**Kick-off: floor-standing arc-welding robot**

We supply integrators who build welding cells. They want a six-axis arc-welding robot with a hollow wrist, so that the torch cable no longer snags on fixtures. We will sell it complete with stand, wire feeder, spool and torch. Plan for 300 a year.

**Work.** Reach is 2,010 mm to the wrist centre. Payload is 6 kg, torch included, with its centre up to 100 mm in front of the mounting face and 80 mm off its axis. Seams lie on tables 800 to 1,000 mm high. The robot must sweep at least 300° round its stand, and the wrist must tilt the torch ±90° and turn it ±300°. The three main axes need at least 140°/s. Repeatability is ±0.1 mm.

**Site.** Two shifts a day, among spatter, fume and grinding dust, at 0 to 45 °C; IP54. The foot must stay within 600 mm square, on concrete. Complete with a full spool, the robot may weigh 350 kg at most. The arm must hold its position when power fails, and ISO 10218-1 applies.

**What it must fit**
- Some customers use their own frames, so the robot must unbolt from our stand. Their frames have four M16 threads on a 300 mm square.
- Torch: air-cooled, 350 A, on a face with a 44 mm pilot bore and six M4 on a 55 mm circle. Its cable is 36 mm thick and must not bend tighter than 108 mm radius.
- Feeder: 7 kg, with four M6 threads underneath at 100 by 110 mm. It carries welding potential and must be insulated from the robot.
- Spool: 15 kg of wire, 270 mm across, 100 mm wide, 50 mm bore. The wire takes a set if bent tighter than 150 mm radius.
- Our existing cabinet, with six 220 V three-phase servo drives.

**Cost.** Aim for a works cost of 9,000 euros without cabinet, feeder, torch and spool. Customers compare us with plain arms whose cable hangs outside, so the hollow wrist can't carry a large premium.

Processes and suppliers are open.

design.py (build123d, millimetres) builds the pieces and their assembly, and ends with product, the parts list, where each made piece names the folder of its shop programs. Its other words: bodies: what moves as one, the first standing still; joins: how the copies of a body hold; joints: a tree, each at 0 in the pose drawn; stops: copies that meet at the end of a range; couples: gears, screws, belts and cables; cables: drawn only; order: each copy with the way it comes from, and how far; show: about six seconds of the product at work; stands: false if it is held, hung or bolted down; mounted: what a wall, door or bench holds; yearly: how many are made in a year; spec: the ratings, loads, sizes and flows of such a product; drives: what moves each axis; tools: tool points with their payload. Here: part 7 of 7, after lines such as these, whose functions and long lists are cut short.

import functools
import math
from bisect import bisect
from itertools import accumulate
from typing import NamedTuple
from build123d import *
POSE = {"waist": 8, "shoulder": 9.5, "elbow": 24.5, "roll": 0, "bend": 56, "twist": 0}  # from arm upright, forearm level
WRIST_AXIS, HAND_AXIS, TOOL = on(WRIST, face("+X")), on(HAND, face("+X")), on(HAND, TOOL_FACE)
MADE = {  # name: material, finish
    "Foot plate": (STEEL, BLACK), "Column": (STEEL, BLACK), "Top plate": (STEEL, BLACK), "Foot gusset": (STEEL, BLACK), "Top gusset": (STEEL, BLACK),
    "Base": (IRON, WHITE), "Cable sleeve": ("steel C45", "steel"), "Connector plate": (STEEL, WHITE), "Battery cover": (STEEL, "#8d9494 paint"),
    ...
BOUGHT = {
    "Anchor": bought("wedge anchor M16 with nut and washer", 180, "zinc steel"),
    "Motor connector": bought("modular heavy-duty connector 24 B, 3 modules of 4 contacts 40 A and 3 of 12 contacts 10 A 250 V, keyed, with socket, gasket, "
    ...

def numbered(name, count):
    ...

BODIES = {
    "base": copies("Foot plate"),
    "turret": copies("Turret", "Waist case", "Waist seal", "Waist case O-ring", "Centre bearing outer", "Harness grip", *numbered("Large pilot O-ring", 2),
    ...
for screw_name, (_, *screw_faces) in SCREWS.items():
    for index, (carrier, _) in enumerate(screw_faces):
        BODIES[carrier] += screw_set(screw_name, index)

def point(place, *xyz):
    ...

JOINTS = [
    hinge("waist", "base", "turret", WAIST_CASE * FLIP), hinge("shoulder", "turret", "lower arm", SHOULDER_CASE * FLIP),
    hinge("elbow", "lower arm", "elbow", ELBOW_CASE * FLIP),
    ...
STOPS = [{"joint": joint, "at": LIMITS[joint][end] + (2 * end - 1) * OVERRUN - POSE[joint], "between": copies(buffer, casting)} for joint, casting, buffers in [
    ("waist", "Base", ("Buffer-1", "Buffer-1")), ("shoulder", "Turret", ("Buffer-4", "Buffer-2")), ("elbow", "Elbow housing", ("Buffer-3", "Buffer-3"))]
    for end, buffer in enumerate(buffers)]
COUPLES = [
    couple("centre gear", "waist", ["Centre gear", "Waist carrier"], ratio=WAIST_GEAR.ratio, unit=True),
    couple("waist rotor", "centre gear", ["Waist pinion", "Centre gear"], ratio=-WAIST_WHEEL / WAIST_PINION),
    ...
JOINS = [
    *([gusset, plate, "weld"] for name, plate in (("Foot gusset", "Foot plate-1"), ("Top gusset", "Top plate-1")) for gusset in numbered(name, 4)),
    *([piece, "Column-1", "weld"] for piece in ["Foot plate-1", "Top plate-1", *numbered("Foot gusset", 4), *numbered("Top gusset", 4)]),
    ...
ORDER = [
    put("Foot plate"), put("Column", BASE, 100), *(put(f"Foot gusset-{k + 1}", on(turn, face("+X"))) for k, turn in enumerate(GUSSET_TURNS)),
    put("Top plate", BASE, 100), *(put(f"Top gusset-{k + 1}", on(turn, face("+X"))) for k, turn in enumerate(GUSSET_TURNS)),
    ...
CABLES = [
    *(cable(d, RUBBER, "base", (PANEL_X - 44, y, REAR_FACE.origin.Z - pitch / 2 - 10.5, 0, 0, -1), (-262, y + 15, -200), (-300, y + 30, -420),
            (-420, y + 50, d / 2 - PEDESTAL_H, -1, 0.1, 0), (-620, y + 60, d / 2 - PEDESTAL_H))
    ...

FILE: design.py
product = {
    "name": "Six-axis hollow-wrist arc-welding robot, 6 kg, 2010 mm",
    "yearly": 300,
    "pieces": {**{name: {"folder": name.lower().replace(" ", "_"), "material": material, "finish": finish}
                  for name, (material, finish) in MADE.items()}, **BOUGHT},
    "bodies": BODIES, "joins": JOINS, "joints": JOINTS, "stops": STOPS, "couples": COUPLES, "order": ORDER, "cables": CABLES,
    # Rated: motor x ratio x efficiency (0.8 cycloidal, 0.6 strain wave with its seals), or the reducer's rating where that is less.
    # Axis 1 is limited in its drive to half the peak that its reducer allows.
    # Axis 6 is limited in its drive to what the bevel pair and the pinion's bearings bear; the wrist's allowed moment is 5.9 N m.
    "drives": [{"joint": joint, "by": [f"{size} stator-{k}", f"{size} rotor-{k}"], "rated": rated, "peak": peak, "speed": speed, "brake": True,
                **({"with": "bend"} if joint == "twist" else {})}
               for joint, size, k, rated, peak, speed in [("waist", "Large", 1, 800, 1225, 165), ("shoulder", "Large", 2, 820, 2400, 160),
                                                          ("elbow", "Medium", 1, 240, 610, 200),
                                                          ("roll", "Small", 1, 45, 125, 280), ("bend", "Small", 2, 25, 56, 430),
                                                          ("twist", "Small", 3, 9, 15, 630)]],
    "tools": [{"on": "Tool flange-1", "at": point(TOOL), "payload_kg": 6}],
    "stands": False, "mounted": ["Foot plate-1", *numbered("Anchor", 4)],
    "show": [
        {"move": {"waist": -50, "shoulder": -12, "elbow": -14, "bend": 22, "twist": 190, "swivel": -190}, "seconds": 1.2},
        {"move": {"waist": -38, "shoulder": 18, "elbow": -22, "roll": 35, "bend": -4, "twist": -60, "swivel": 60}, "seconds": 1},
        {"move": {"waist": 0, "shoulder": 4, "elbow": -4, "roll": 0, "bend": -8, "twist": -100, "swivel": 100, "spool": -45}, "seconds": 1.2, "steady": True},
        {"move": {"waist": 34, "shoulder": 18, "elbow": -22, "roll": -35, "bend": -4, "twist": -180, "swivel": 180, "spool": -90}, "seconds": 1.2, "steady": True},
        {"move": {"waist": 25, "shoulder": -20, "elbow": -20, "roll": -60, "bend": -50, "twist": -90, "swivel": 90}, "seconds": 0.8},
        {"move": dict.fromkeys([*POSE, "swivel"], 0), "seconds": 1}],
    # IP54: the covers of hubs, elbow and forearm are bedded in sealant. The forearm's motor room is shut by the guide tube and its trim in front, by the
    # gland and the liner's O-ring behind, and by the lap gasket. Motors 1, 2 and 4 stand in the open, and are IP65.
    "spec": {"grams": 300000, "volts": 220, "ip": 54},
}
